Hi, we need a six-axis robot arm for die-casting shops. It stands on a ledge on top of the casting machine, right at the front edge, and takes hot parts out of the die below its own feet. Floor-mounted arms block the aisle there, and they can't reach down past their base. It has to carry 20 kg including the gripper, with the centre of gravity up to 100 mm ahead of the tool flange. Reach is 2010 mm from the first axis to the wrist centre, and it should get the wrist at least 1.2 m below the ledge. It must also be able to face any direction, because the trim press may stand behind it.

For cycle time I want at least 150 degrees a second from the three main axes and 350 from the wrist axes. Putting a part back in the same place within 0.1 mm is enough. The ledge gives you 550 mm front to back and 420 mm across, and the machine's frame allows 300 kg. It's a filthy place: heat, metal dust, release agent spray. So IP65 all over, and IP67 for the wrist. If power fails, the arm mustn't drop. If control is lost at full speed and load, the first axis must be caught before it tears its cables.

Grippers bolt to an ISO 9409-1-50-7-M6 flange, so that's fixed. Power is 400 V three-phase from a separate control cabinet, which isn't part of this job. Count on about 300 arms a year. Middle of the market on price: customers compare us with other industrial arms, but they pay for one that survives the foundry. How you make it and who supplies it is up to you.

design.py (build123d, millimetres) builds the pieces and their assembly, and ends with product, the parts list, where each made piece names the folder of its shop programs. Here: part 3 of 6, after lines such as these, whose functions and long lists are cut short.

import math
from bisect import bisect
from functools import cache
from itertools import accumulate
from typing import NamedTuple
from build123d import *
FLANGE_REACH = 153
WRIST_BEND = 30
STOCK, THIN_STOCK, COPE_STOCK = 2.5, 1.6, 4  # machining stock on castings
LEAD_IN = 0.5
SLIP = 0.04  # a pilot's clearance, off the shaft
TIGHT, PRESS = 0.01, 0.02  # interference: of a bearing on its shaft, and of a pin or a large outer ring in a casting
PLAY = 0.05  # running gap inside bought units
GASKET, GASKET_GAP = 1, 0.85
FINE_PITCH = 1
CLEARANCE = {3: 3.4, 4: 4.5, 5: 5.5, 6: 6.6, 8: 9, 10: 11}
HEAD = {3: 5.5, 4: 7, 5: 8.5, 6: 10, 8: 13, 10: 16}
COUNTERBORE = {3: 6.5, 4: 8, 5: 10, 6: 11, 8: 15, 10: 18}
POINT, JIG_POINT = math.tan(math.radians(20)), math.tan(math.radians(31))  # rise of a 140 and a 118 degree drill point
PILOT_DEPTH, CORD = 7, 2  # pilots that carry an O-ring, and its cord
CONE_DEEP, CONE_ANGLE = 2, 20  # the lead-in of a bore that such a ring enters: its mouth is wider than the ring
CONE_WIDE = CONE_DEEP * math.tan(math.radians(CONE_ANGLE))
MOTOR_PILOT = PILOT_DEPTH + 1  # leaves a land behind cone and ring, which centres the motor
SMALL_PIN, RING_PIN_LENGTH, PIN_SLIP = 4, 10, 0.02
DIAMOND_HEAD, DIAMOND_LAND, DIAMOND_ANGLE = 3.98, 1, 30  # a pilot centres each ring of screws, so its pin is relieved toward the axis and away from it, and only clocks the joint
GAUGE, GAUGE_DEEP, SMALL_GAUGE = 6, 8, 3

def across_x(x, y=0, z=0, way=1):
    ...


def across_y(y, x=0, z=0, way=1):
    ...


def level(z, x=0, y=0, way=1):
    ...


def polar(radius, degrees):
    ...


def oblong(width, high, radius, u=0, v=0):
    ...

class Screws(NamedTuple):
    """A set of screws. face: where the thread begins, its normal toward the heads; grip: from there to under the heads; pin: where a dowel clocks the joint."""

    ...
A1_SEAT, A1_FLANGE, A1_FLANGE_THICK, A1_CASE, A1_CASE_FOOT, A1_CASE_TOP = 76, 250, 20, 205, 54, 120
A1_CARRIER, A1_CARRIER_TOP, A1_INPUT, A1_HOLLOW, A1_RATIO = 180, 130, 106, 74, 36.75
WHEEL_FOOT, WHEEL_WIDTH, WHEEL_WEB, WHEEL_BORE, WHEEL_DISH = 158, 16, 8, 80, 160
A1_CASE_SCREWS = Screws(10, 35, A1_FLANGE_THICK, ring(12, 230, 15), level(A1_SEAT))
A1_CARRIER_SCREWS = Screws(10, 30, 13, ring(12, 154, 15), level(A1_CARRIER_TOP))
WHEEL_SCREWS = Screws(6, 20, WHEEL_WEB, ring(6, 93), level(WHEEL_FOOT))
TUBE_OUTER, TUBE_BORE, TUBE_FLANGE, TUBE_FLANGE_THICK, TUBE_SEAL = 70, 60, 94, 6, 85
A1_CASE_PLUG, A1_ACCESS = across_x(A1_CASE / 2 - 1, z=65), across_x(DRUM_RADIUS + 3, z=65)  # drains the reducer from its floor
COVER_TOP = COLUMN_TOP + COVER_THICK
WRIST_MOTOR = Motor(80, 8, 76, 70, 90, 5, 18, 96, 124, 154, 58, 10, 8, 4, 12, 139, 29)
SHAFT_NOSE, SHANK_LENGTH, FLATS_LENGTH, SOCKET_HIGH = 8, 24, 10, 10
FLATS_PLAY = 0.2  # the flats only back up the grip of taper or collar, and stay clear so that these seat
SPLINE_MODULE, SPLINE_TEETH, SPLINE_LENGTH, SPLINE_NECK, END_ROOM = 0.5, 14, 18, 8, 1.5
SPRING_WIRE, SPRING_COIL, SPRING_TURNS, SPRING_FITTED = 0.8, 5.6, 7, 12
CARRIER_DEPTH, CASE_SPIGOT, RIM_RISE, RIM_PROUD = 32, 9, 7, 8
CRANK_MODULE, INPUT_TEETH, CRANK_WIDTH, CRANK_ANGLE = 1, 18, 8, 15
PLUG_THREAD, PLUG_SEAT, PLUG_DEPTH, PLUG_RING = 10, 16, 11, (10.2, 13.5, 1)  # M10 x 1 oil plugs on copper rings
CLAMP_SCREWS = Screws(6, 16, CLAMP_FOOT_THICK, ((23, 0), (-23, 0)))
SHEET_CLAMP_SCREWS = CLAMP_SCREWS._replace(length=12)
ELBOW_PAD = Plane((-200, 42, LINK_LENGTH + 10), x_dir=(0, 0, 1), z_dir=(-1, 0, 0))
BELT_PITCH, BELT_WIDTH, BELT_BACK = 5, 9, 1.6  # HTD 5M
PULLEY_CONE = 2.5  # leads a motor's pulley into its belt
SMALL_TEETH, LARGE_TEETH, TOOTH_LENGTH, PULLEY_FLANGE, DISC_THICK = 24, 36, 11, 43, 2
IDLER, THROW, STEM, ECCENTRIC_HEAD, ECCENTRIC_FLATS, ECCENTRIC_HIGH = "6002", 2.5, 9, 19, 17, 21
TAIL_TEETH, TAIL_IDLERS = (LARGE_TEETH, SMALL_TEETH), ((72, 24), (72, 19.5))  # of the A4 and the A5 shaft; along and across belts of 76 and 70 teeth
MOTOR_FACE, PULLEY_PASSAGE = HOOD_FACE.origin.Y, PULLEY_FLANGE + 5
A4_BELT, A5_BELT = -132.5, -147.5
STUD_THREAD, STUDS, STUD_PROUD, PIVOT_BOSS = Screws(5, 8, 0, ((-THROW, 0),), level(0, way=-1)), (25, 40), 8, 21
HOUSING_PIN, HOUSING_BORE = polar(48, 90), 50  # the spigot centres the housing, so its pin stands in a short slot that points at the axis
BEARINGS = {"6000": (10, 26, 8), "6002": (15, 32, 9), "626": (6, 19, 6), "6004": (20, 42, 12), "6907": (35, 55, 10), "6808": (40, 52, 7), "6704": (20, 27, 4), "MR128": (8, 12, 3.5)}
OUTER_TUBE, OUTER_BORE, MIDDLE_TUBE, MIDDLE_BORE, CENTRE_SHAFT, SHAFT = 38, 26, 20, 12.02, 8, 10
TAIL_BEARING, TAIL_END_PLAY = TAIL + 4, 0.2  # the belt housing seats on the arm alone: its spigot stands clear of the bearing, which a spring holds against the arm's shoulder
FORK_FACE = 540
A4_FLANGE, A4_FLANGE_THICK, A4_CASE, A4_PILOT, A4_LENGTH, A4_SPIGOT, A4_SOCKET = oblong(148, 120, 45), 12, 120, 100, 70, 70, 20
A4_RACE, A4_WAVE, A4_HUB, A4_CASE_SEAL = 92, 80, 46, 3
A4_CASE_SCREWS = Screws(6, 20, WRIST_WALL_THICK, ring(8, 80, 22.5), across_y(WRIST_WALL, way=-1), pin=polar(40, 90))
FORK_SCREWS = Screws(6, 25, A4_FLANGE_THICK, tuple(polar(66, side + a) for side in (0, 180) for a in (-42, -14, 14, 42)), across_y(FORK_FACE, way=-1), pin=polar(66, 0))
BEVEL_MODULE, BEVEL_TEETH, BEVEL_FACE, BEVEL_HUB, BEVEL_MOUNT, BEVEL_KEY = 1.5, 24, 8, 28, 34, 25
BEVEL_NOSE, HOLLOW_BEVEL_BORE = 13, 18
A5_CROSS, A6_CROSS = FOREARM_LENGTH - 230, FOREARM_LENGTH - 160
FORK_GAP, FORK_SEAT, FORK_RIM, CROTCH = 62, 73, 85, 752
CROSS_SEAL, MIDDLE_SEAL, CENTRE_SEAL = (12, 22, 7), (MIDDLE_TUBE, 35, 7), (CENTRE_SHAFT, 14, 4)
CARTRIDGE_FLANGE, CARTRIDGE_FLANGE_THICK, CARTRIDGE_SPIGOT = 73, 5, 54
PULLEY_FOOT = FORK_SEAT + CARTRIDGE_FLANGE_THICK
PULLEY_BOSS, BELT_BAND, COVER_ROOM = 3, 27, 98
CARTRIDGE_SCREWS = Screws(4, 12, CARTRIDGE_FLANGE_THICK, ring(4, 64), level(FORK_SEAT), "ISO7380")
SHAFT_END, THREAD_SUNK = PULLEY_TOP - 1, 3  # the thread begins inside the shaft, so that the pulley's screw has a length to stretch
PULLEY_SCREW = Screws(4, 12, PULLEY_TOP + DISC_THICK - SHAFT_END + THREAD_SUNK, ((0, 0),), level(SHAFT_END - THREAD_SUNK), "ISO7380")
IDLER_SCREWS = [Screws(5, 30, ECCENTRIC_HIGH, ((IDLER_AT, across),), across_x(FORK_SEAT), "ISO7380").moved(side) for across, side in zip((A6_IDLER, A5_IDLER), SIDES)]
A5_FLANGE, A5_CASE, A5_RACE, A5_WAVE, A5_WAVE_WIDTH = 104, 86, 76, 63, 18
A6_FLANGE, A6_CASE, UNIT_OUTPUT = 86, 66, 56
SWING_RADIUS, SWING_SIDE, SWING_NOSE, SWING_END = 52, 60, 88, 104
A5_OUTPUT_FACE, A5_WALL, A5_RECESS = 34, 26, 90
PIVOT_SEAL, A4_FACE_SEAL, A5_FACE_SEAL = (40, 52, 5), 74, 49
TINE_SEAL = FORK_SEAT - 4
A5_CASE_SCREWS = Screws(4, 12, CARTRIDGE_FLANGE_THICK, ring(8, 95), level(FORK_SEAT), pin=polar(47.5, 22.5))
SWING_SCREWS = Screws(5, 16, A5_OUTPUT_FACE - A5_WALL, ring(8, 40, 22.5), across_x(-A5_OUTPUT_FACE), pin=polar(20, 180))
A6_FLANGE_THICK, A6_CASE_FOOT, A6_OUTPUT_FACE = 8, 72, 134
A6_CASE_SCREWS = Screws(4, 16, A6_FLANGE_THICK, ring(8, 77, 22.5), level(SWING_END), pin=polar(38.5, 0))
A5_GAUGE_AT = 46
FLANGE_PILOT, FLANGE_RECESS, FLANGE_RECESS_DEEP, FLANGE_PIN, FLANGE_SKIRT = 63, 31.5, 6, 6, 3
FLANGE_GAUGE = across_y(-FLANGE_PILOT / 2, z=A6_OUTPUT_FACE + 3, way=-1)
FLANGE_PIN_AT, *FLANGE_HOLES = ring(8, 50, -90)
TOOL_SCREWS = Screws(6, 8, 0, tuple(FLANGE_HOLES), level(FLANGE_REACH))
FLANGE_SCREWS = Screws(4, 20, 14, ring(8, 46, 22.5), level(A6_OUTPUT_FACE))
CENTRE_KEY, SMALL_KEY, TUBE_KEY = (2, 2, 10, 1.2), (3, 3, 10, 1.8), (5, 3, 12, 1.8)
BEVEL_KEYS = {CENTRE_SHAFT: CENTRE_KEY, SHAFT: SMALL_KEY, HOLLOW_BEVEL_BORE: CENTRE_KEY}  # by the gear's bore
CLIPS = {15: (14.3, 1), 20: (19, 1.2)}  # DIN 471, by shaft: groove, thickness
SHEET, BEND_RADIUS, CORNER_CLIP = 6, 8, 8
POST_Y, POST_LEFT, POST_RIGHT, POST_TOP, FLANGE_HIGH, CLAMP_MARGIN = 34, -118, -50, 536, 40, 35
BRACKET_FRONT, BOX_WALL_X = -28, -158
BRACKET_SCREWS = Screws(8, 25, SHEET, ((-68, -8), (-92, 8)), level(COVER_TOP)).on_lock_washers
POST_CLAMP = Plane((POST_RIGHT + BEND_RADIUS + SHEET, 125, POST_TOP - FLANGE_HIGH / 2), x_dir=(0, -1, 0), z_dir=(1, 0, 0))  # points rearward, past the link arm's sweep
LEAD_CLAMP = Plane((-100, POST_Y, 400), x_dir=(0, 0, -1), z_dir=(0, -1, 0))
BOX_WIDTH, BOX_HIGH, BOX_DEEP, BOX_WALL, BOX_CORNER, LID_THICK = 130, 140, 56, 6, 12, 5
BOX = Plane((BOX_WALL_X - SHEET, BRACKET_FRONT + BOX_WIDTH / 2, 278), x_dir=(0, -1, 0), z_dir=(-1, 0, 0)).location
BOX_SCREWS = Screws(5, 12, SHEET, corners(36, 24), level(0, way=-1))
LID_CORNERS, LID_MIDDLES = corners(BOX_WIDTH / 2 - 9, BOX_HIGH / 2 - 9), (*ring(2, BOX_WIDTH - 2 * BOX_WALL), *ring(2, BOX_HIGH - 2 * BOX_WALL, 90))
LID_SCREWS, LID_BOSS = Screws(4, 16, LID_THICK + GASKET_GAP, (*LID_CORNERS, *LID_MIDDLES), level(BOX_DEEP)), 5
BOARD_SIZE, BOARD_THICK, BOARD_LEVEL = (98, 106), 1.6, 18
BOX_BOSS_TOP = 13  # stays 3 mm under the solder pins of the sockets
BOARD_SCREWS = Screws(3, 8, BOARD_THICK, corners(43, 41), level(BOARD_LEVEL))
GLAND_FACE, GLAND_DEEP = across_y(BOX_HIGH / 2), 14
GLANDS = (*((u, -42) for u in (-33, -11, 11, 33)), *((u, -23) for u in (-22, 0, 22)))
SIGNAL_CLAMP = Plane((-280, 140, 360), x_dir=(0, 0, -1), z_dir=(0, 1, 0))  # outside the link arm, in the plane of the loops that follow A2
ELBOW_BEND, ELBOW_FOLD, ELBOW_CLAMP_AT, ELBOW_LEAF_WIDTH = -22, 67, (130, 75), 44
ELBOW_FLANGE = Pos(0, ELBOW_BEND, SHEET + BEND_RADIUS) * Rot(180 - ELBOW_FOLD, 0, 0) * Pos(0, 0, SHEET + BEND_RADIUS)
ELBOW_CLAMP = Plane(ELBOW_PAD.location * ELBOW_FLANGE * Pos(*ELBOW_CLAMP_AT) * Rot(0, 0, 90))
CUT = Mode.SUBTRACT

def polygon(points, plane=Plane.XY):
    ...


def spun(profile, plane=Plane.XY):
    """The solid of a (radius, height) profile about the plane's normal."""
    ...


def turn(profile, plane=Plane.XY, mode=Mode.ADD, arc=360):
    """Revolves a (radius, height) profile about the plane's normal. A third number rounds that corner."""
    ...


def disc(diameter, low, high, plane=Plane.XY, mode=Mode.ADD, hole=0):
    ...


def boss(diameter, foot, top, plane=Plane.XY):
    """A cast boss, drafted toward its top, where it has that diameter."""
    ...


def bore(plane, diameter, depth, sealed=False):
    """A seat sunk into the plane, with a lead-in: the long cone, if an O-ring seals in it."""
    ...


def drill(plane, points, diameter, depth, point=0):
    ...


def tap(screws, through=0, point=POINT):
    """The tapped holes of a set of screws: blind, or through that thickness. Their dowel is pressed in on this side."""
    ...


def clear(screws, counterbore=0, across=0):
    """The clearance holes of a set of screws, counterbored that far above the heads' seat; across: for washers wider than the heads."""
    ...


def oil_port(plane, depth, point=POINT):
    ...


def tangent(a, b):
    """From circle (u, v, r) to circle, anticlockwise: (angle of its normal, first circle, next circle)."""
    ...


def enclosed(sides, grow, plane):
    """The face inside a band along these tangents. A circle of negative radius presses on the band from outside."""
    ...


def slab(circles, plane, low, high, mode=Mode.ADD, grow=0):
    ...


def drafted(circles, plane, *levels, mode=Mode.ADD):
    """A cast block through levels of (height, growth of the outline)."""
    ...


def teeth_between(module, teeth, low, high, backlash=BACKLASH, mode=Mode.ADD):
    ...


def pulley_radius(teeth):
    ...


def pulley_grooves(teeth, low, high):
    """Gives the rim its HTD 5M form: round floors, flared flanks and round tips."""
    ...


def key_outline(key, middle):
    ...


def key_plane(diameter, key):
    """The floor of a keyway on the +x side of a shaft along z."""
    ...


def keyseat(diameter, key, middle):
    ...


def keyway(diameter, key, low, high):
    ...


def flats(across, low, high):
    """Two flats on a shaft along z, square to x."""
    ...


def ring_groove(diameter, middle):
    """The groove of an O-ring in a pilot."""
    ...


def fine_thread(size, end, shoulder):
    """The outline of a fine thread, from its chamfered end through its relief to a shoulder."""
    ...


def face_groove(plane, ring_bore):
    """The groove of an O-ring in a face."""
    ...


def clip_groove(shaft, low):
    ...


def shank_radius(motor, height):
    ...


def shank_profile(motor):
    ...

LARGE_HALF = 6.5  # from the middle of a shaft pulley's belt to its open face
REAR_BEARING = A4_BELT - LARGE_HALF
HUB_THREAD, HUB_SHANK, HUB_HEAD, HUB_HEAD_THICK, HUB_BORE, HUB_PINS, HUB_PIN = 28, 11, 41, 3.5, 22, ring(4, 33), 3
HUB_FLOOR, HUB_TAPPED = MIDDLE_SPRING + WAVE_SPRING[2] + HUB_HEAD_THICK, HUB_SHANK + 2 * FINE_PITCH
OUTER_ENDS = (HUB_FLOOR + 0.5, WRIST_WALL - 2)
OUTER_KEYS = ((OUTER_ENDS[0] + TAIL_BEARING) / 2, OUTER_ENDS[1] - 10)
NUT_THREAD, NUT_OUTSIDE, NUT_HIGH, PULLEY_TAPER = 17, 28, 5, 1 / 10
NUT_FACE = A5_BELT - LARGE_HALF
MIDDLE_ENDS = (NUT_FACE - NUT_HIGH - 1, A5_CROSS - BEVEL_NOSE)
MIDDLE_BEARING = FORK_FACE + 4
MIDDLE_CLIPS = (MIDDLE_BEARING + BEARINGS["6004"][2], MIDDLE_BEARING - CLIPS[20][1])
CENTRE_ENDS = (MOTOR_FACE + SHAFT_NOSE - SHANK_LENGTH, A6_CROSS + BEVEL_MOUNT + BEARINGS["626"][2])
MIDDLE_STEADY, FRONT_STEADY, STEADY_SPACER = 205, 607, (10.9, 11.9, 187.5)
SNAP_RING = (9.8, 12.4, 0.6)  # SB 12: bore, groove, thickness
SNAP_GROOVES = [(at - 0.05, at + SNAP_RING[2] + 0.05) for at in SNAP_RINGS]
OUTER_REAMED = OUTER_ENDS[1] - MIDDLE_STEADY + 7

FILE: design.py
def outer_shaft_profile():
    (rear, front), bore_r, core, r = OUTER_ENDS, OUTER_BORE / 2, (HUB_THREAD - FINE_PITCH) / 2, OUTER_TUBE / 2
    slip, seat = ((BEARINGS["6907"][0] + way * TIGHT) / 2 for way in (-1, 1))
    shoulders, bored = (TAIL_BEARING + BEARINGS["6907"][2], front - A4_SOCKET + 0.5), rear + HUB_TAPPED + 2 * FINE_PITCH
    return [(core, rear), (slip - LEAD_IN, rear), (slip, rear + LEAD_IN), (slip, TAIL_BEARING), (seat, TAIL_BEARING + 1), (seat, shoulders[0]), (r, shoulders[0]),
            (r, shoulders[1]), (slip, shoulders[1]), (slip, front - LEAD_IN), (slip - LEAD_IN, front), (bore_r, front), (bore_r, bored), (core, bored)]


def make_a4_shaft():
    with BuildPart() as shaft:
        turn(outer_shaft_profile())
        drill(level(OUTER_ENDS[0], way=-1), [(0, 0)], HUB_THREAD, HUB_TAPPED)
        drill(level(OUTER_ENDS[1]), [(0, 0)], BEARINGS["6704"][1], OUTER_REAMED, JIG_POINT)
        for middle in OUTER_KEYS:
            keyseat(BEARINGS["6907"][0], TUBE_KEY, middle)
    return shaft.part


def hub_screw_profile():
    """From under its head."""
    return [(HUB_BORE / 2, HUB_SHANK), *fine_thread(HUB_THREAD, HUB_SHANK, 0), (HUB_HEAD / 2, 0), (HUB_HEAD / 2, -HUB_HEAD_THICK), (HUB_BORE / 2, -HUB_HEAD_THICK)]


def make_hub_screw():
    with BuildPart() as screw:
        turn(hub_screw_profile())
        drill(level(0), HUB_PINS, HUB_PIN, HUB_HEAD_THICK)
    return screw.part


def taper_radius(height):
    return MIDDLE_TUBE / 2 - 0.01 - (REAR_BEARING - height) * PULLEY_TAPER / 2


def middle_shaft_journals():
    """From the taper's small end, which stays inside the pulley, to the end of the gear's seat."""
    r, seat, gear, step, front = taper_radius(REAR_BEARING), (MIDDLE_TUBE + TIGHT) / 2, (HOLLOW_BEVEL_BORE + PRESS) / 2, A5_CROSS - BEVEL_MOUNT, MIDDLE_ENDS[1]
    width = BEARINGS["6004"][2]
    seats = [point for at in (REAR_BEARING, MIDDLE_BEARING) for point in ((r, at), (seat, at + 1), (seat, at + width - 1), (r, at + width))]
    return [(taper_radius(NUT_FACE + 1), NUT_FACE + 1), *seats, (r, step - 0.3), (r - 0.3, step), (gear, step), (gear, front - LEAD_IN), (gear - LEAD_IN, front)]


def middle_shaft_profile(journals):
    (rear, front), bore_r, seal = MIDDLE_ENDS, MIDDLE_BORE / 2, CENTRE_SEAL[1] / 2
    return [(bore_r, rear), *fine_thread(NUT_THREAD, rear, journals[0][1]), *journals, (seal, front), (seal, front - CENTRE_SEAL[2]), (bore_r, front - CENTRE_SEAL[2])]


def make_a5_shaft():
    with BuildPart() as shaft:
        turn(middle_shaft_profile(middle_shaft_journals()))
        for clip in MIDDLE_CLIPS:
            clip_groove(MIDDLE_TUBE, clip)
        for span in SNAP_GROOVES:
            disc(SNAP_RING[1], *span, mode=CUT)
        keyseat(MIDDLE_TUBE, TUBE_KEY, A5_BELT + 1)
        keyseat(HOLLOW_BEVEL_BORE, CENTRE_KEY, A5_CROSS - BEVEL_KEY)
    return shaft.part


def make_steady_spacer():
    with BuildPart() as spacer:
        disc(STEADY_SPACER[1], 0, STEADY_SPACER[2], hole=STEADY_SPACER[0])
    return spacer.part


SPLINE_END = CENTRE_ENDS[0] + SPLINE_LENGTH
SPLINE_ROOT = SPLINE_MODULE * (SPLINE_TEETH - 3)  # diameter of the neck into which the hob runs out


def centre_shaft_profile():
    (rear, front), r, seat, step = CENTRE_ENDS, CENTRE_SHAFT / 2 - 0.01, (BEARINGS["626"][0] + TIGHT / 2) / 2, A6_CROSS + BEVEL_MOUNT
    return [(0, rear), (r, rear), (r, step - LEAD_IN), (r - LEAD_IN, step), (seat, step), (seat, front - LEAD_IN), (seat - LEAD_IN, front), (0, front)]


def make_a6_shaft():
    with BuildPart() as shaft:
        turn(centre_shaft_profile())
        disc(CENTRE_SHAFT + 1, CENTRE_ENDS[0], SPLINE_END + SPLINE_NECK, mode=CUT, hole=SPLINE_ROOT)
        teeth_between(SPLINE_MODULE, SPLINE_TEETH, CENTRE_ENDS[0], SPLINE_END, 0)
        keyseat(CENTRE_SHAFT, CENTRE_KEY, A6_CROSS + BEVEL_KEY)
    return shaft.part


# Cross shaft, cartridge, bevel and pulley are built along z from the bevel's apex.
CROSS_BEARINGS = (BEVEL_MOUNT, PULLEY_FOOT - BEARINGS["6000"][2])
CROSS_KEY, CROSS_SEAL_BACK = PULLEY_FOOT + 6.5, CROSS_BEARINGS[1] - 2


def cross_shaft_profile():
    r, seat, collar, end = SHAFT / 2 - 0.01, (SHAFT + TIGHT) / 2, CROSS_SEAL[0] / 2, SHAFT_END
    low, high = CROSS_BEARINGS[0] + BEARINGS["6000"][2], CROSS_BEARINGS[1]
    return [(0, BEVEL_NOSE), (r - LEAD_IN, BEVEL_NOSE), (r, BEVEL_NOSE + LEAD_IN), (r, BEVEL_MOUNT - 0.5), (seat, BEVEL_MOUNT), (seat, low), (collar, low), (collar, high - 1), (collar - 0.3, high), (seat, high),
            (seat, PULLEY_FOOT), (r, PULLEY_FOOT + 0.5), (r, end - LEAD_IN), (r - LEAD_IN, end), (0, end)]


def make_cross_shaft():
    with BuildPart() as shaft:
        turn(cross_shaft_profile())
        clear(PULLEY_SCREW)
        tap(PULLEY_SCREW)
        for middle in (CROSS_KEY, BEVEL_KEY):
            keyseat(SHAFT, SMALL_KEY, middle)
    return shaft.part


def cartridge_profile():
    seat, nose, spigot, flange = BEARINGS["6000"][1] / 2, (BEARINGS["6808"][0] - 0.01) / 2, (CARTRIDGE_SPIGOT - SLIP) / 2, CARTRIDGE_FLANGE / 2
    low, high = CROSS_BEARINGS[0] + BEARINGS["6000"][2], CROSS_BEARINGS[1]
    return [(seat + LEAD_IN, BEVEL_MOUNT), (nose - CONE_WIDE, BEVEL_MOUNT), (nose, BEVEL_MOUNT + CONE_DEEP), (nose, FORK_GAP), (spigot - LEAD_IN, FORK_GAP),
            (spigot, FORK_GAP + LEAD_IN), (spigot, FORK_SEAT), (flange, FORK_SEAT), (flange, PULLEY_FOOT), (seat + LEAD_IN, PULLEY_FOOT), (seat, PULLEY_FOOT - LEAD_IN), (seat, high),
            (CROSS_SEAL[1] / 2, high), (CROSS_SEAL[1] / 2, low), (seat, low), (seat, BEVEL_MOUNT + LEAD_IN)]


def make_cartridge():
    with BuildPart() as cartridge:
        turn(cartridge_profile())
        ring_groove(CARTRIDGE_SPIGOT, TINE_SEAL)
        clear(CARTRIDGE_SCREWS)
    return cartridge.part


def pulley_head(teeth_at):
    """The turned outline of a small pulley's flange and rim, whose teeth begin at teeth_at."""
    r = pulley_radius(SMALL_TEETH)
    return [(PULLEY_FLANGE / 2, teeth_at - 1.5), (PULLEY_FLANGE / 2, teeth_at), (r, teeth_at), (r, teeth_at + TOOTH_LENGTH)]


def wrist_pulley_profile():
    foot, teeth_at = PULLEY_FOOT, PULLEY_FOOT + PULLEY_BOSS
    return [(SHAFT / 2, foot), (7, foot), (7, teeth_at - 1.5), *pulley_head(teeth_at), (SHAFT / 2, teeth_at + TOOTH_LENGTH)]


def make_wrist_pulley():
    teeth_at = PULLEY_FOOT + PULLEY_BOSS
    with BuildPart() as pulley:
        turn(wrist_pulley_profile())
        pulley_grooves(SMALL_TEETH, teeth_at, teeth_at + TOOTH_LENGTH)
        keyway(SHAFT, SMALL_KEY, PULLEY_FOOT, teeth_at + TOOTH_LENGTH)
    return pulley.part


def motor_teeth_at(belt):
    return belt - TOOTH_LENGTH / 2 - MOTOR_FACE - SHAFT_NOSE


PULLEY_SEAT = 7.5  # where the head of a motor pulley's screw lies, above the motor shaft's nose


def motor_pulley_profile(belt):
    hole, teeth_at = CLEARANCE[WRIST_MOTOR.centre_screw] / 2, motor_teeth_at(belt)
    end = teeth_at + TOOTH_LENGTH + PULLEY_CONE
    return [(hole, -SHANK_LENGTH), *shank_profile(WRIST_MOTOR), (9, 0), (9, teeth_at - 1.5), *pulley_head(teeth_at), (pulley_radius(SMALL_TEETH) - PULLEY_CONE, end), (hole, end)]


def motor_pulley(belt):
    r, rim = pulley_radius(SMALL_TEETH), motor_teeth_at(belt) + TOOTH_LENGTH
    with BuildPart() as pulley:
        turn(motor_pulley_profile(belt))
        pulley_grooves(SMALL_TEETH, motor_teeth_at(belt), rim + PULLEY_CONE)
        turn([(r + 1, rim - 1), (r + 1, rim + PULLEY_CONE), (r - PULLEY_CONE, rim + PULLEY_CONE)], mode=CUT)
        flats(WRIST_MOTOR.flats - FLATS_PLAY, -SHANK_LENGTH, FLATS_LENGTH - SHANK_LENGTH)
        disc(COUNTERBORE[WRIST_MOTOR.centre_screw], PULLEY_SEAT, rim + PULLEY_CONE, mode=CUT)
    return pulley.part


def make_a4_motor_pulley():
    return motor_pulley(A4_BELT)


def make_a5_motor_pulley():
    return motor_pulley(A5_BELT)


def make_pulley_disc():
    with BuildPart() as washer:
        disc(PULLEY_FLANGE, 0, DISC_THICK, hole=CLEARANCE[PULLEY_SCREW.size])
    return washer.part


# The shaft pulleys are built from the middle of their belt.
def shaft_pulley_rim(teeth, hub):
    """Its flange guides the side of the belt that the motor pulley leaves open."""
    r, top = pulley_radius(teeth), TOOTH_LENGTH / 2
    return [(r, -LARGE_HALF), (r, top), (r + 3, top), (r + 3, top + 1.5), (hub, top + 1.5)]


def a4_pulley_profile():
    seat, bore_r, end = BEARINGS["6004"][1] / 2, BEARINGS["6907"][0] / 2, TAIL_BEARING - A4_BELT
    floor, hub = HUB_FLOOR - A4_BELT, HOUSING_BORE / 2 - 1.5
    return [(seat + LEAD_IN, -LARGE_HALF), *shaft_pulley_rim(TAIL_TEETH[0], hub), (hub, end - 3), (hub - 3, end), (bore_r, end), (bore_r, floor), (seat, floor), (seat, LEAD_IN - LARGE_HALF)]


def make_a4_shaft_pulley():
    with BuildPart() as pulley:
        turn(a4_pulley_profile())
        pulley_grooves(TAIL_TEETH[0], -LARGE_HALF, TOOTH_LENGTH / 2)
        keyway(BEARINGS["6907"][0], TUBE_KEY, -LARGE_HALF, TAIL_BEARING - A4_BELT)
    return pulley.part


def a5_pulley_profile():
    end = REAR_BEARING - A5_BELT
    return [(taper_radius(NUT_FACE), -LARGE_HALF), *shaft_pulley_rim(TAIL_TEETH[1], 12.5), (12.5, end), (taper_radius(REAR_BEARING), end)]


def make_a5_shaft_pulley():
    with BuildPart() as pulley:
        turn(a5_pulley_profile())
        pulley_grooves(TAIL_TEETH[1], -LARGE_HALF, TOOTH_LENGTH / 2)
        keyway(BEARINGS["6004"][0], TUBE_KEY, -LARGE_HALF, REAR_BEARING - A5_BELT)
    return pulley.part


IDLER_CLIP = STEM - CLIPS[15][1]


def eccentric_profile():
    """Stem, bearing seat and head. The hole that it turns about lies off their axis."""
    hole, _, width = BEARINGS[IDLER]
    r, seat, head = hole / 2 - 0.02, (hole + TIGHT) / 2, ECCENTRIC_HEAD / 2
    return [(0, 0), (r - LEAD_IN, 0), (r, LEAD_IN), (r, IDLER_CLIP), (seat, STEM), (seat, STEM + width), (head, STEM + width), (head, ECCENTRIC_HIGH), (0, ECCENTRIC_HIGH)]


def eccentric_blank():
    turn(eccentric_profile())
    clip_groove(BEARINGS[IDLER][0], IDLER_CLIP)
    flats(ECCENTRIC_FLATS, STEM + BEARINGS[IDLER][2], ECCENTRIC_HIGH)


def make_wrist_eccentric():
    """Turned by a spanner on its flats, and clamped by a screw through it."""
    with BuildPart() as eccentric:
        eccentric_blank()
        drill(level(ECCENTRIC_HIGH), [(-THROW, 0)], CLEARANCE[IDLER_SCREWS[0].size], ECCENTRIC_HIGH)
    return eccentric.part


def make_tail_eccentric():
    """Turned from outside the belt housing by a key in the stud that is bonded into it, and clamped by the stud's nut."""
    with BuildPart() as eccentric:
        eccentric_blank()
        tap(STUD_THREAD)
    return eccentric.part


def tool_flange_profile():
    r, recess, skirt, foot = (FLANGE_PILOT - 0.02) / 2, FLANGE_RECESS / 2, UNIT_OUTPUT / 2, A6_OUTPUT_FACE - FLANGE_SKIRT
    floor = FLANGE_REACH - FLANGE_RECESS_DEEP
    return [(10, A6_OUTPUT_FACE), (skirt, A6_OUTPUT_FACE), (skirt, foot + LEAD_IN), (skirt + LEAD_IN, foot), (r, foot), (r, FLANGE_REACH - LEAD_IN), (r - LEAD_IN, FLANGE_REACH),
            (recess + LEAD_IN, FLANGE_REACH), (recess, FLANGE_REACH - LEAD_IN), (recess, floor), (10, floor)]


def make_tool_flange():
    with BuildPart() as flange:
        turn(tool_flange_profile())
        tap(TOOL_SCREWS)
        drill(level(FLANGE_REACH), [FLANGE_PIN_AT], FLANGE_PIN, 8, point=POINT)
        drill(FLANGE_GAUGE, [(0, 0)], SMALL_GAUGE, SMALL_GAUGE, JIG_POINT)
        clear(FLANGE_SCREWS, FLANGE_REACH - A6_OUTPUT_FACE - FLANGE_SCREWS.grip)
    return flange.part


# ================================================================ brackets and resolver box
def bend_about(plane, low, high, angle=90):
    """A bend about the plane's normal, from its x axis on."""
    turn([(BEND_RADIUS, low), (BEND_RADIUS + SHEET, low), (BEND_RADIUS + SHEET, high), (BEND_RADIUS, high)], plane, arc=angle)


def leaf(points, plane):
    extrude(polygon(points, plane), SHEET, dir=plane.z_dir)


def flange_outline(root, end, middle, width):
    """(along, across) of a flange that carries a clamp, from its bend to its clipped end."""
    low, high, clip = middle - width / 2, middle + width / 2, math.copysign(CORNER_CLIP, end - root)
    return [(root, low), (end - clip, low), (end, low + CORNER_CLIP), (end, high - CORNER_CLIP), (end - clip, high), (root, high)]


# The post's flange, in y and z, is bent rearward; that of the box's wall, in x and z, outward.
POST_FLANGE = flange_outline(POST_Y + SHEET + BEND_RADIUS, POST_CLAMP.origin.Y + CLAMP_MARGIN, POST_CLAMP.origin.Z, FLANGE_HIGH)
WALL_FLANGE = flange_outline(BOX_WALL_X - SHEET - BEND_RADIUS, SIGNAL_CLAMP.origin.X - FLANGE_HIGH / 2, SIGNAL_CLAMP.origin.Z, 2 * CLAMP_MARGIN)
WALL_END = SIGNAL_CLAMP.origin.Y - SHEET - BEND_RADIUS


def post_outline():
    """(x, z) of the conduit post above its bend."""
    foot = COVER_TOP + SHEET + BEND_RADIUS
    return [(POST_RIGHT, foot), (POST_RIGHT, POST_TOP), (POST_RIGHT - 30, POST_TOP), (POST_LEFT, LEAD_CLAMP.origin.Z + CLAMP_MARGIN), (POST_LEFT, foot)]


def box_wall_outline():
    """(y, z) of the wall that carries the resolver box, above its bend."""
    foot, rear, end, top = COVER_TOP + SHEET + BEND_RADIUS, POST_Y - BEND_RADIUS - 8, BRACKET_FRONT + BOX_WIDTH - 12, WALL_FLANGE[-1][1]
    return [(rear, foot), (rear, foot + 14), (end, foot + 24), (WALL_END, foot + 80), (WALL_END, top), (WALL_END - 16, top), (end - 40, 322), (BRACKET_FRONT, 322), (BRACKET_FRONT, foot)]


def bracket_foot_outline():
    rear, left = POST_Y - BEND_RADIUS, BOX_WALL_X + BEND_RADIUS
    return [(left, BRACKET_FRONT), (POST_RIGHT, BRACKET_FRONT), (POST_RIGHT, rear), (POST_LEFT, rear), (POST_LEFT, rear - 8), (left, rear - 8)]


def make_column_bracket():
    high = COVER_TOP + SHEET + BEND_RADIUS
    with BuildPart() as bracket:
        leaf(bracket_foot_outline(), level(COVER_TOP))
        bend_about(Plane((0, POST_Y - BEND_RADIUS, high), x_dir=(0, 0, -1), z_dir=(1, 0, 0)), POST_LEFT, POST_RIGHT)
        leaf(post_outline(), across_y(POST_Y + SHEET, way=-1))
        bend_about(Plane((BOX_WALL_X + BEND_RADIUS, 0, high), x_dir=(0, 0, -1), z_dir=(0, 1, 0)), BRACKET_FRONT, POST_Y - BEND_RADIUS - 8)
        leaf(box_wall_outline(), across_x(BOX_WALL_X - SHEET))
        bend_about(Plane((POST_RIGHT, POST_FLANGE[0][0], 0), x_dir=(0, -1, 0), z_dir=(0, 0, 1)), POST_FLANGE[0][1], POST_FLANGE[-1][1])
        leaf(POST_FLANGE, across_x(POST_CLAMP.origin.X - SHEET))
        bend_about(level(0, WALL_FLANGE[0][0], WALL_END), WALL_FLANGE[0][1], WALL_FLANGE[-1][1])
        leaf(WALL_FLANGE, across_y(SIGNAL_CLAMP.origin.Y, way=-1))
        clear(BRACKET_SCREWS)
        clear(BOX_SCREWS.moved(BOX))
        for plane in (POST_CLAMP, SIGNAL_CLAMP, LEAD_CLAMP):
            tap(SHEET_CLAMP_SCREWS.moved(plane.location), SHEET)
    return bracket.part


# The elbow bracket is built on its pad: x up the link, y toward its rear, z outward.
ELBOW_SPAN = (ELBOW_CLAMP_AT[0] - FLANGE_HIGH / 2, ELBOW_CLAMP_AT[0] + FLANGE_HIGH / 2)


def elbow_leaf_outline():
    (low, high), front, rear = ELBOW_SPAN, ELBOW_BEND + 6, ELBOW_BEND + ELBOW_LEAF_WIDTH
    return [(low, ELBOW_BEND), (high, ELBOW_BEND), (high, rear - 20), (high - 20, rear), (CORNER_CLIP - CLAMP_MARGIN, rear), (-CLAMP_MARGIN, rear - CORNER_CLIP), (-CLAMP_MARGIN, front), (low, front)]


def elbow_flange_outline():
    """(x, distance from its bend) of the flange that carries the clamp."""
    return [(x, along) for along, x in flange_outline(0, ELBOW_CLAMP_AT[1] + CLAMP_MARGIN, ELBOW_CLAMP_AT[0], FLANGE_HIGH)]


def make_elbow_bracket():
    with BuildPart() as bracket:
        leaf(elbow_leaf_outline(), Plane.XY)
        bend_about(Plane((0, ELBOW_BEND, SHEET + BEND_RADIUS), x_dir=ELBOW_FLANGE.z_axis.direction, z_dir=(1, 0, 0)), *ELBOW_SPAN, ELBOW_FOLD)
        leaf(elbow_flange_outline(), Plane(ELBOW_FLANGE).offset(-SHEET))
        clear(CLAMP_SCREWS)
        tap(SHEET_CLAMP_SCREWS.moved(ELBOW_CLAMP.location).within(ELBOW_PAD.location), SHEET)
    return bracket.part


BOX_RIM = oblong(BOX_WIDTH, BOX_HIGH, BOX_CORNER)


@cache
def resolver_box_pattern():
    top = BOX_DEEP + STOCK
    with BuildPart() as box:
        drafted(oblong(BOX_WIDTH, BOX_HIGH + STOCK, BOX_CORNER, 0, STOCK / 2), Plane.XY, (-THIN_STOCK, 1.2), (top, 0))  # with stock on the glands' face
        drafted(BOX_RIM, Plane.XY, (BOX_WALL, -BOX_WALL - 4.2), (BOX_WALL + 3, -BOX_WALL - 1), (top, -BOX_WALL), mode=CUT)
        for u, v in LID_MIDDLES:
            middle = ((0, 0, LID_BOSS), *((BOX_WALL / 2, way * 2 * LID_BOSS, 1.5) for way in (1, -1)))
            drafted(middle, Plane((u, v, 0), x_dir=(u, v, 0), z_dir=(0, 0, 1)), (BOX_WALL - 1, 1.2), (top, 0))
        for u, v in LID_CORNERS:
            corner = ((u, v, 6), (u - math.copysign(9, u), v + math.copysign(4.5, v), 2.5), (u + math.copysign(4.5, u), v - math.copysign(9, v), 2.5))
            drafted(corner, Plane.XY, (BOX_WALL - 1, 0.5), (top, -0.6))
        for u, v in BOARD_SCREWS.points:
            boss(8, BOX_WALL - 1, BOARD_LEVEL + THIN_STOCK, level(0, u, v))
        for u, v in BOX_SCREWS.points:
            boss(11, BOX_WALL - 1, BOX_BOSS_TOP, level(0, u, v))
    return box.part


def make_resolver_box():
    with BuildPart() as box:
        add(resolver_box_pattern())
        split(bisect_by=Plane.XY, keep=Keep.TOP)
        split(bisect_by=level(BOX_DEEP), keep=Keep.BOTTOM)
        split(bisect_by=GLAND_FACE, keep=Keep.BOTTOM)
        drill(BOARD_SCREWS.face.offset(2), BOARD_SCREWS.points, 10, 2)
        tap(BOARD_SCREWS)
        tap(LID_SCREWS)
        tap(BOX_SCREWS)
        drill(GLAND_FACE, GLANDS, 12, GLAND_DEEP)
    return box.part


def make_box_lid():
    with BuildPart() as lid:
        slab(BOX_RIM, Plane.XY, 0, LID_THICK)
        clear(LID_SCREWS._replace(face=Plane.XY))
    return lid.part


BOX_OPENING = (oblong(BOX_WIDTH - 2 * BOX_WALL, BOX_HIGH - 34, 3), oblong(BOX_WIDTH - 34, BOX_HIGH - 2 * BOX_WALL, 3))


def make_box_gasket():
    with BuildPart() as gasket:
        slab(BOX_RIM, Plane.XY, 0, GASKET)
        for circles in BOX_OPENING:
            slab(circles, Plane.XY, 0, GASKET, CUT)
        for u, v in LID_MIDDLES:
            disc(2 * LID_BOSS, 0, GASKET, level(0, u, v))
        clear(LID_SCREWS._replace(face=Plane.XY))
    return gasket.part


def make_resolver_board():
    with BuildPart() as board:
        with BuildSketch():
            Rectangle(*BOARD_SIZE)
            with Locations(*BOARD_SCREWS.points):
                Circle(1.6, mode=CUT)
        extrude(amount=BOARD_THICK)
    return board.part


# ================================================================ bought units
def motor_section(motor, inset=0):
    """The octagon of a motor's body: its corners leave room for the flange screws."""
    flat, diagonal = motor.body / 2 - inset, motor.circle / 2 - HEAD[motor.screw] / 2 - 1 - inset
    short = diagonal * math.sqrt(2) - flat
    return [p for a, b in ((1, 1), (-1, 1), (-1, -1), (1, -1)) for p in ((a * flat, b * short), (a * short, b * flat))[::a * b]]


def motor_block(motor, start, end, inset=0):
    extrude(polygon(motor_section(motor, inset), level(-start)), end - start, dir=(0, 0, -1))


def motor_shaft(motor):
    return motor.shank + 10


def socket_places(motor):
    """Power and resolver socket: z points out of the motor."""
    return [across_y(motor.plug_foot, way * (motor.plug / 2 + 4), -motor.plug_at).location for way in (1, -1)]


def motor_sockets(motor):
    for place in socket_places(motor):
        disc(motor.plug, -8, SOCKET_HIGH, Plane(place))


@cache
def make_motor_shield(motor):
    with BuildPart() as shield:
        slab(oblong(motor.flange, motor.flange, motor.flange / 8), Plane.XY, -motor.flange_thick, 0)
        motor_block(motor, motor.flange_thick, motor.shield)
        r = (motor.pilot - SLIP) / 2
        turn([(0, 0), (r, 0), (r, MOTOR_PILOT - 1), (r - LEAD_IN, MOTOR_PILOT - LEAD_IN), (0, MOTOR_PILOT - LEAD_IN)])
        ring_groove(motor.pilot, PILOT_DEPTH / 2)
        disc(motor_shaft(motor) + 2 * PLAY, -motor.shield, MOTOR_PILOT, mode=CUT)
        clear(motor.screws(0))
    return shield.part


@cache
def make_motor_stator(motor):
    with BuildPart() as stator:
        motor_block(motor, motor.shield, motor.stator, 0.5)
        disc(motor.body * 0.55 + 1, -motor.stator, -motor.shield, mode=CUT)
    return stator.part


@cache
def make_motor_brake(motor):
    with BuildPart() as brake:
        motor_block(motor, motor.stator, motor.brake)
        disc(motor_shaft(motor) + 2 * PLAY, -motor.brake, -motor.stator, mode=CUT)
        disc(motor.body * 0.7 + 1, -motor.stator - 14.2, -motor.stator - 9.8, mode=CUT)  # room for the friction disc
        if motor.plug_at < motor.brake:
            motor_sockets(motor)
    return brake.part


@cache
def make_motor_resolver(motor):
    r = motor.cap / 2
    with BuildPart() as cap:
        turn([(0, -motor.length + 1), (r - 9, -motor.length + 1), (r - 8, -motor.length), (r - 4, -motor.length), (r - 1, 3 - motor.length), (r, -motor.brake), (0, -motor.brake)])
        disc(motor.cap * 0.5 + 1, -motor.brake - 15, -motor.brake, mode=CUT)
        if motor.plug_at > motor.brake:
            motor_sockets(motor)
    return cap.part


def rotor_blank(motor):
    """Shaft, magnets, brake disc and resolver rotor."""
    r = motor_shaft(motor) / 2
    collars = ((motor.body * 0.275, motor.shield + PLAY, motor.stator - PLAY), (motor.body * 0.35, motor.stator + 10, motor.stator + 14), (motor.cap / 4, motor.brake + 3, motor.brake + 13))
    steps = [point for wide, start, end in collars for point in ((r, -start), (wide, -start), (wide, -end), (r, -end))]
    turn([(0, SHAFT_NOSE), (r, SHAFT_NOSE), *steps[:-1], (0, steps[-1][1])])


@cache
def make_motor_rotor(motor):
    floor = SHAFT_NOSE - SHANK_LENGTH - 0.5
    with BuildPart() as rotor:
        rotor_blank(motor)
        turn([(0, SHAFT_NOSE), (motor.shank / 2, SHAFT_NOSE), (shank_radius(motor, floor - SHAFT_NOSE), floor), (0, floor)], mode=CUT)
        with BuildSketch(level(floor)):
            Circle(motor.shank / 2 + 1)
            Rectangle(motor.flats, 2 * motor.shank, mode=CUT)
        extrude(amount=FLATS_LENGTH)
        disc(motor.centre_screw, floor - 18, floor, mode=CUT)
    return rotor.part


SPRING_FLOOR = SHAFT_NOSE - SHANK_LENGTH - SPRING_FITTED


def make_splined_rotor():
    with BuildPart() as rotor:
        rotor_blank(WRIST_MOTOR)
        teeth_between(SPLINE_MODULE * 1.01, SPLINE_TEETH, SHAFT_NOSE - SHANK_LENGTH - END_ROOM, SHAFT_NOSE, 0, CUT)  # a sliding fit
        disc(SPRING_COIL + SPRING_WIRE + 0.2, SPRING_FLOOR, SHAFT_NOSE, mode=CUT)
    return rotor.part


def make_end_spring():
    way = Edge.make_helix(SPRING_FITTED / SPRING_TURNS, SPRING_FITTED, SPRING_COIL / 2)
    with BuildPart() as spring:
        sweep(Face(Wire.make_circle(SPRING_WIRE / 2, Plane(way @ 0, z_dir=way % 0))), way, is_frenet=True)
        disc(2 * SPRING_COIL, 0, SPRING_FITTED, mode=Mode.INTERSECT)
    return spring.part


def centre_screw(motor, reach):
    """The screw that draws a shank into a motor; its head lies so far above the shaft's nose."""
    grip = reach + SHANK_LENGTH + 0.5
    return Screws(motor.centre_screw, 5 * math.ceil((grip + 6) / 5), grip, ((0, 0),), level(SHAFT_NOSE - SHANK_LENGTH - 0.5))


def plug_tail(size):
    """Where the cable leaves a plug: the large ones are angled toward the motor's flange."""
    return across_y(-46, z=30, way=-1) if size > 20 else level(32)


@cache
def make_plug(size):
    r, tail = size / 2, plug_tail(size)
    with BuildPart() as plug:
        turn([(r, 2), (r + 2.5, 2), (r + 2.5, 14), (r + 0.5, 15), (r + 0.5, 16), (0, 16), (0, SOCKET_HIGH), (r, SOCKET_HIGH)])
        if size > 20:
            turn([(0, 16), (r + 0.5, 16), (r + 0.5, 40), (r - 3, 44), (0, 44)])
        turn([(0, -16 - 30 * (size > 20)), (r - 0.5, -16 - 30 * (size > 20)), (r - 0.5, -7), (r - 2.5, 0), (0, 0)], tail)
    return plug.part


def race(diameter, middle, gap, mode=Mode.ADD):
    """The bearing between two parts of a reducer, drawn as a ridge in a groove."""
    turn([(diameter / 2 - 1, middle - 4 - gap), (diameter / 2 + 3 + gap, middle - gap * 1.5 - 1), (diameter / 2 + 3 + gap, middle + gap * 1.5 + 1), (diameter / 2 - 1, middle + 4 + gap)], mode=mode)


def make_a1_case():
    with BuildPart() as case:
        disc(A1_CASE - SLIP, A1_CASE_FOOT, A1_CASE_TOP)
        disc(A1_FLANGE, A1_SEAT, A1_SEAT + A1_FLANGE_THICK)
        disc(A1_CARRIER + 2 * PLAY, A1_CASE_FOOT + 11, A1_CASE_TOP, mode=CUT)
        disc(TUBE_SEAL, A1_CASE_FOOT, A1_CASE_FOOT + 8, mode=CUT)
        disc(A1_HOLLOW, A1_CASE_FOOT, A1_CASE_TOP, mode=CUT)
        for middle in (A1_CASE_FOOT + 22, A1_CASE_TOP - 16):
            race(A1_CARRIER, middle, PLAY, CUT)
        disc(A1_CARRIER + 14, A1_CASE_TOP - 8, A1_CASE_TOP, mode=CUT)
        clear(A1_CASE_SCREWS)
        oil_port(A1_CASE_PLUG, PLUG_DEPTH + 3, 0)
    return case.part


def make_a1_carrier():
    with BuildPart() as carrier:
        disc(A1_CARRIER - SLIP, A1_CASE_FOOT + 12, A1_CARRIER_TOP)
        for middle in (A1_CASE_FOOT + 22, A1_CASE_TOP - 16):
            race(A1_CARRIER, middle, 0)
        disc(A1_INPUT + 2 * PLAY, A1_CASE_FOOT, A1_CARRIER_TOP, mode=CUT)
        race(A1_INPUT, A1_CASE_TOP - 10, PLAY, CUT)
        ring_groove(A1_CARRIER, A1_CARRIER_TOP - PILOT_DEPTH / 2)
        tap(A1_CARRIER_SCREWS)
    return carrier.part


def make_a1_input():
    with BuildPart() as shaft:
        disc(A1_INPUT, A1_CASE_FOOT + 12, WHEEL_FOOT, hole=A1_HOLLOW)
        disc(WHEEL_BORE - SLIP, WHEEL_FOOT, WHEEL_FOOT + 5, hole=A1_HOLLOW)
        race(A1_INPUT, A1_CASE_TOP - 10, 0)
        tap(WHEEL_SCREWS)
    return shaft.part


# The parts of the A2 and A3 reducers are built from the motor face, along -z.
def races(joint):
    return -CARRIER_DEPTH - PILOT_DEPTH - 20, -joint.flange_back + 8


def make_reducer_case(joint):
    front, back = -CARRIER_DEPTH - PILOT_DEPTH - 3, -joint.flange_back - CASE_SPIGOT
    with BuildPart() as case:
        disc(joint.case - SLIP, back, front)
        disc(joint.flange, -joint.flange_back, -joint.flange_front)
        disc(joint.carrier + 2 * PLAY, back + 5, front, mode=CUT)
        disc(joint.carrier + 10, front - 7, front, mode=CUT)
        for middle in races(joint):
            race(joint.carrier, middle, PLAY, CUT)
        clear(joint.case_screws.within(joint.face.location))
        for plane in joint.case_plugs:
            oil_port(Plane(joint.face.location.inverse() * plane.location), (joint.flange - joint.carrier) / 2, 0)
    return case.part

def crank_places(joint):
    return [Rot(0, 0, CRANK_ANGLE + 120 * k) * Pos(joint.crank_offset, 0, 0) * Rot(0, 0, 180 + 180 / joint.crank_teeth) for k in range(3)]


def make_reducer_carrier(joint):
    back = -joint.flange_back - CASE_SPIGOT + 6
    with BuildPart() as carrier:
        disc(joint.carrier - SLIP, back, -CARRIER_DEPTH)
        for middle in races(joint):
            race(joint.carrier, middle, 0)
        ring_groove(joint.carrier, -CARRIER_DEPTH - PILOT_DEPTH / 2)
        disc(24, back, -CARRIER_DEPTH, mode=CUT)
        for place in crank_places(joint):
            disc(CRANK_MODULE * (joint.crank_teeth + 3), -CARRIER_DEPTH - CRANK_WIDTH - 4, -CARRIER_DEPTH, Plane(place), CUT)
            disc(16 + 2 * PLAY, back, -CARRIER_DEPTH, Plane(place), CUT)
            disc(29, -CARRIER_DEPTH - 46 - PLAY, -CARRIER_DEPTH - 26 + PLAY, Plane(place), CUT)
        tap(joint.carrier_screws.within(joint.face.location))
    return carrier.part


@cache
def make_reducer_crank(joint):
    """Spur gear, shaft and the two eccentrics that move the lobed discs."""
    with BuildPart() as crank:
        teeth_between(CRANK_MODULE, joint.crank_teeth, -CARRIER_DEPTH - CRANK_WIDTH - 2, -CARRIER_DEPTH - 2)
        disc(16, -joint.flange_back - CASE_SPIGOT + 6, -CARRIER_DEPTH - 2)
        for way, top in ((1, -CARRIER_DEPTH - 26), (-1, -CARRIER_DEPTH - 36)):
            disc(25, top - 10, top, level(0, 1.3 * way))
    return crank.part


# The A4 strain-wave unit is built along z from the fork's face.
A4_PLACE = across_y(FORK_FACE).location


A4_RACE_AT, A4_FLOOR, A4_WAVE_WIDTH = -24, 16 - A4_LENGTH, 18
A4_GAUGES = [across_y(-A4_CASE / 2, z=z, way=-1) for z in (-A4_FLANGE_THICK / 2, -A4_FLANGE_THICK * 1.5)]


def make_a4_case():
    with BuildPart() as case:
        disc(A4_PILOT - SLIP, -A4_LENGTH, A4_FLOOR, hole=A4_HUB + 2 * PLAY)
        disc(A4_CASE, PILOT_DEPTH - A4_LENGTH, -A4_FLANGE_THICK - 0.5, hole=A4_HUB + 2 * PLAY)
        disc(A4_RACE + 2 * PLAY, A4_FLOOR, -A4_FLANGE_THICK, mode=CUT)
        race(A4_RACE, A4_RACE_AT, PLAY, CUT)
        ring_groove(A4_PILOT, A4_CASE_SEAL - A4_LENGTH)
        tap(A4_CASE_SCREWS.within(A4_PLACE))
        drill(A4_GAUGES[1], [(0, 0)], SMALL_GAUGE, SMALL_GAUGE)
    return case.part


def make_a4_output():
    with BuildPart() as output:
        slab(A4_FLANGE, Plane.XY, -A4_FLANGE_THICK, 0)
        disc(A4_SPIGOT - SLIP, 0, 4)
        disc(A4_RACE, A4_FLOOR + 1, -A4_FLANGE_THICK)
        race(A4_RACE, A4_RACE_AT, 0)
        disc(OUTER_BORE, A4_FLOOR, 4, mode=CUT)
        disc(MIDDLE_SEAL[1], -MIDDLE_SEAL[2], 4, mode=CUT)
        disc(A4_WAVE + 1, A4_FLOOR, A4_FLOOR + A4_WAVE_WIDTH, mode=CUT)
        face_groove(Plane.XY, A4_FACE_SEAL)
        clear(FORK_SCREWS.within(A4_PLACE))
        drill(A4_GAUGES[0], [(0, 0)], SMALL_GAUGE, SMALL_GAUGE)
    return output.part


def make_a4_input():
    """The wave generator, with a keyed socket for the outer shaft."""
    mouth = OUTER_ENDS[1] - A4_SOCKET + 1 - FORK_FACE
    with BuildPart() as shaft:
        disc(A4_HUB, mouth, A4_FLOOR + 1)
        disc(A4_WAVE, A4_FLOOR + PLAY, A4_FLOOR + A4_WAVE_WIDTH - PLAY)
        disc(OUTER_BORE, mouth, 0, mode=CUT)
        bore(level(mouth, way=-1), BEARINGS["6907"][0], A4_SOCKET)
        keyway(BEARINGS["6907"][0], TUBE_KEY, mouth, mouth + A4_SOCKET)
    return shaft.part


# The A5 unit is built along z from the wrist centre toward its pulley.
A5_RACE_AT = FORK_SEAT - 15


def make_a5_case():
    with BuildPart() as case:
        disc(A5_FLANGE, FORK_SEAT, PULLEY_FOOT - 0.5, hole=14 + 2 * PLAY)
        disc(A5_FLANGE, FORK_SEAT, PULLEY_FOOT, hole=48)
        disc(A5_CASE - SLIP, A5_OUTPUT_FACE + 5, FORK_SEAT, hole=A5_RACE + 2 * PLAY)
        race(A5_RACE, A5_RACE_AT, PLAY, CUT)
        ring_groove(A5_CASE, TINE_SEAL)
        clear(A5_CASE_SCREWS)
        drill(across_y(-A5_CASE / 2, z=A5_GAUGE_AT, way=-1), [(0, 0)], GAUGE, 3)
    return case.part


def make_a5_output():
    with BuildPart() as output:
        disc(UNIT_OUTPUT - SLIP, A5_OUTPUT_FACE, A5_OUTPUT_FACE + 5)
        disc(A5_RACE, A5_OUTPUT_FACE + 5, FORK_SEAT - 0.5)
        race(A5_RACE, A5_RACE_AT, 0)
        disc(A5_WAVE + 1, FORK_SEAT - A5_WAVE_WIDTH, FORK_SEAT, mode=CUT)
        face_groove(level(A5_OUTPUT_FACE, way=-1), A5_FACE_SEAL)
        tap(SWING_SCREWS.moved(Rot(-WRIST_BEND, 0, 0)).within(across_x(0, way=-1).location))
    return output.part


def make_a5_input():
    with BuildPart() as shaft:
        disc(A5_WAVE, FORK_SEAT - A5_WAVE_WIDTH + PLAY, FORK_SEAT - PLAY)
        disc(14, FORK_SEAT - 1, PULLEY_FOOT)
        disc(SHAFT - 0.02, PULLEY_FOOT, SHAFT_END)
        slab(key_outline(SMALL_KEY, CROSS_KEY), key_plane(SHAFT, SMALL_KEY), 0, SMALL_KEY[1])
        clear(PULLEY_SCREW)
        tap(PULLEY_SCREW)
    return shaft.part


# The A6 unit is built along z from the wrist centre toward the flange.
def make_a6_case():
    with BuildPart() as case:
        disc(A6_CASE - SLIP, A6_CASE_FOOT, SWING_END)
        disc(A6_FLANGE, SWING_END, SWING_END + A6_FLANGE_THICK)
        turn([(0, SWING_END), (34, SWING_END), (34, A6_OUTPUT_FACE - 7), (32, A6_OUTPUT_FACE - 4.5), (0, A6_OUTPUT_FACE - 4.5)])
        disc(UNIT_OUTPUT + 2 * PLAY, A6_CASE_FOOT + 14, A6_OUTPUT_FACE, mode=CUT)
        disc(14 + 2 * PLAY, A6_CASE_FOOT, SWING_END, mode=CUT)
        race(UNIT_OUTPUT, A6_OUTPUT_FACE - 16, PLAY, CUT)
        ring_groove(A6_CASE, SWING_END - PILOT_DEPTH)
        clear(A6_CASE_SCREWS)
        drill(across_y(-34, z=A6_OUTPUT_FACE - 9.5, way=-1), [(0, 0)], SMALL_GAUGE, SMALL_GAUGE)
    return case.part


def make_a6_output():
    with BuildPart() as output:
        disc(UNIT_OUTPUT - SLIP, A6_CASE_FOOT + 15, A6_OUTPUT_FACE)
        race(UNIT_OUTPUT, A6_OUTPUT_FACE - 16, 0)
        disc(51, A6_CASE_FOOT, A6_CASE_FOOT + 26, mode=CUT)
        tap(FLANGE_SCREWS)
    return output.part


def make_a6_input():
    with BuildPart() as shaft:
        disc(SHAFT - 0.02, BEVEL_NOSE, BEVEL_MOUNT)
        disc(14, BEVEL_MOUNT, A6_CASE_FOOT + 15)
        disc(50, A6_CASE_FOOT + 14 + PLAY, A6_CASE_FOOT + 26 - PLAY)
        slab(key_outline(SMALL_KEY, BEVEL_KEY), key_plane(SHAFT, SMALL_KEY), 0, SMALL_KEY[1])
    return shaft.part


@cache
def make_mitre_gear(hole):
    """Straight bevel teeth by their back-cone profile; the quarter-pitch turn lets two like gears mesh."""
    m, root2 = BEVEL_MODULE, math.sqrt(2)
    cone = m * BEVEL_TEETH / root2  # cone distance, and the pitch radius on the back cone
    small = 1 - BEVEL_FACE / cone

    def on_back_cone(rise, scale=1):
        return (cone + rise) / root2 * scale, (cone - rise) / root2 * scale

    def involute(r):
        angle = math.acos(min(1, cone * math.cos(math.radians(20)) / r))
        return math.tan(angle) - angle

    def gap_point(rise, side, scale):
        half = (math.pi * m + 0.2) / (4 * cone) - involute(cone) + involute(cone + rise)
        r, z = on_back_cone(rise, scale)
        return (*polar(r, math.degrees(side * half * root2) + 90 / BEVEL_TEETH), z)

    rises = [m * k for k in (-1.3, -0.7, 0, 0.6, 1.15)]
    gap = Solid.make_loft([Wire.make_polygon([gap_point(rise, side, scale) for side in (1, -1) for rise in rises[::side]]) for scale in (small - 0.1, 1.1)], ruled=True)
    heel, toe, neck = on_back_cone(-1.9 * m), on_back_cone(-1.5 * m, small), hole / 2 + (3 if hole == HOLLOW_BEVEL_BORE else 1.2)
    with BuildPart() as gear:
        turn([(hole / 2, toe[1]), toe, on_back_cone(m, small), on_back_cone(m), heel, (BEVEL_HUB / 2, heel[1] + 1), (BEVEL_HUB / 2, BEVEL_MOUNT - 5), (neck, BEVEL_MOUNT - 5), (neck, BEVEL_MOUNT), (hole / 2, BEVEL_MOUNT)])
        add([gap.moved(Rot(0, 0, 360 * k / BEVEL_TEETH)) for k in range(BEVEL_TEETH)], mode=CUT)
        keyway(hole, BEVEL_KEYS[hole], 0, BEVEL_MOUNT)
        if hole != HOLLOW_BEVEL_BORE:  # that one is pressed on, up to the shoulder toward which its teeth push it
            disc(4, 0, BEVEL_HUB, across_x(0, z=BEVEL_KEY), CUT)
    return gear.part


def set_screw_place(hole, length):
    """It bears on the key."""
    _, high, _, sunk = BEVEL_KEYS[hole]
    return across_x(hole / 2 - sunk + high + length, z=BEVEL_KEY).location


@cache
def make_belt(centres, first, second, idler):
    """A timing belt from a pulley at the origin to one along x, and back under its idler. Teeth on the free runs only"""
    wheels = [(0, 0, pulley_radius(first)), (centres, 0, pulley_radius(second)), (*idler, -BEARINGS[IDLER][1] / 2 - BELT_BACK - 0.02)]
    runs, edge = [tangent(a, b) for a, b in zip(wheels, wheels[1:] + wheels[:1])], level(-BELT_WIDTH / 2)
    with BuildPart() as belt:
        extrude(enclosed(runs, BELT_BACK, edge) - enclosed(runs, 0.02, edge), BELT_WIDTH, dir=(0, 0, 1))
        tooth, teeth = spun([(0, -BELT_WIDTH / 2), (1.5, -BELT_WIDTH / 2), (1.5, BELT_WIDTH / 2), (0, BELT_WIDTH / 2)]), []
        for angle, a, b in runs:
            start, end = (Vector(u + (r - 0.6) * math.cos(angle), v + (r - 0.6) * math.sin(angle)) for u, v, r in (a, b))
            teeth += [tooth.moved(Pos(start + (end - start).normalized() * s)) for s in range(15, int((end - start).length) - 13, BELT_PITCH)]
        add(teeth)
    return belt.part


@cache
def make_bearing_ring(name, outer):
    """Balls, cage and seals are drawn as part of the outer ring"""
    hole, outside, width = BEARINGS[name]
    r, half = (hole + 0.32 * (outside - hole)) / 2, width / 2
    ball = (outside - hole) / 20
    with BuildPart() as bearing:
        if outer:
            turn([(r + 0.3, 0), (outside / 2, 0), (outside / 2, width), (r + 0.3, width), (r + 0.3, half + ball + 0.3), (r - ball, half), (r + 0.3, half - ball - 0.3)])
        else:
            turn([(hole / 2, 0), (r, 0), (r, half - ball - 0.03), (r - ball - 0.03, half), (r, half + ball + 0.03), (r, width), (hole / 2, width)])
    return bearing.part


@cache
def make_screw(size, length, standard):
    r = size / 2
    with BuildPart() as screw:
        shank = [(0, -length), (r * 0.8, -length), (r, 0.12 * size - length), (r, 0)]
        if standard == "ISO4026":
            turn([*shank, (0, 0)])
            top, key = 0, size / 2
        elif standard == "ISO7380":
            top, key = 0.55 * size, 0.625 * size
            turn([*shank, (0.95 * size, 0), (0.95 * size, 0.15 * top), (0.7 * size, 0.7 * top), (0.4 * size, top), (0, top)])
        else:
            top, key = size, {3: 2.5, 4: 3, 5: 4, 6: 5, 8: 6, 10: 8}[size]
            turn([*shank, (HEAD[size] / 2, 0), (HEAD[size] / 2, 0.9 * top), (HEAD[size] / 2 - 0.1 * size, top), (0, top)])
        with BuildSketch(level(top)):
            RegularPolygon(key / 2, 6, major_radius=False)
        extrude(amount=-0.4 * size, mode=CUT)
    return screw.part


@cache
def make_dowel(diameter, length):
    r, end = diameter / 2, diameter / 10
    with BuildPart() as pin:
        turn([(0, 0), (r - end, 0), (r, end), (r, length - end), (r - end, length), (0, length)])
    return pin.part


@cache
def make_diamond_pin():
    """Its round shank is pressed in. Its head, ground to f7, bears on two lands, which face along y."""
    shank, head, half, land, end = SMALL_PIN / 2, DIAMOND_HEAD / 2, RING_PIN_LENGTH / 2, DIAMOND_LAND / 2, SMALL_PIN / 10
    corner = math.sqrt(head ** 2 - land ** 2)
    ridge = land + corner * math.tan(math.radians(DIAMOND_ANGLE))
    with BuildPart() as pin:
        turn([(0, 0), (shank - end, 0), (shank, end), (shank, half), (head, half), (head, RING_PIN_LENGTH - end), (head - end, RING_PIN_LENGTH), (0, RING_PIN_LENGTH)])
        for way in (1, -1):
            relief = [(way * ridge, 0), (way * land, corner), (way * SMALL_PIN, corner), (way * SMALL_PIN, -corner), (way * land, -corner)]
            extrude(polygon(relief, level(half)), half, dir=(0, 0, 1), mode=CUT)
    return pin.part


@cache
def make_key(key):
    with BuildPart() as piece:
        slab(key_outline(key, 0), Plane.XY, 0, key[1])
    return piece.part


def key_place(diameter, key, middle):
    return Pos(0, 0, middle) * key_plane(diameter, key).location


@cache
def make_sleeve(hole, outside, length):
    with BuildPart() as sleeve:
        disc(outside, 0, length, hole=hole)
    return sleeve.part


@cache
def make_circlip(shaft):
    (groove, thick), r = CLIPS[shaft], shaft / 2 + 2.2
    with BuildPart() as clip:
        turn([(groove / 2, 0), (r, 0), (r, thick), (groove / 2, thick)], arc=330)
    return clip.part


def make_nut():
    """M5."""
    with BuildPart() as nut:
        with BuildSketch():
            RegularPolygon(4, 6, major_radius=False)
            Circle(2.5, mode=CUT)
        extrude(amount=4.7)
    return nut.part


def make_locknut():
    with BuildPart() as nut:
        turn([(NUT_THREAD / 2, 0), (NUT_OUTSIDE / 2 - 2, 0), (NUT_OUTSIDE / 2, 1), (NUT_OUTSIDE / 2, NUT_HIGH), (NUT_THREAD / 2, NUT_HIGH)])
        with BuildSketch():
            with PolarLocations(NUT_OUTSIDE / 2, 4):
                Rectangle(4, 4)
        extrude(amount=NUT_HIGH, mode=CUT)
    return nut.part
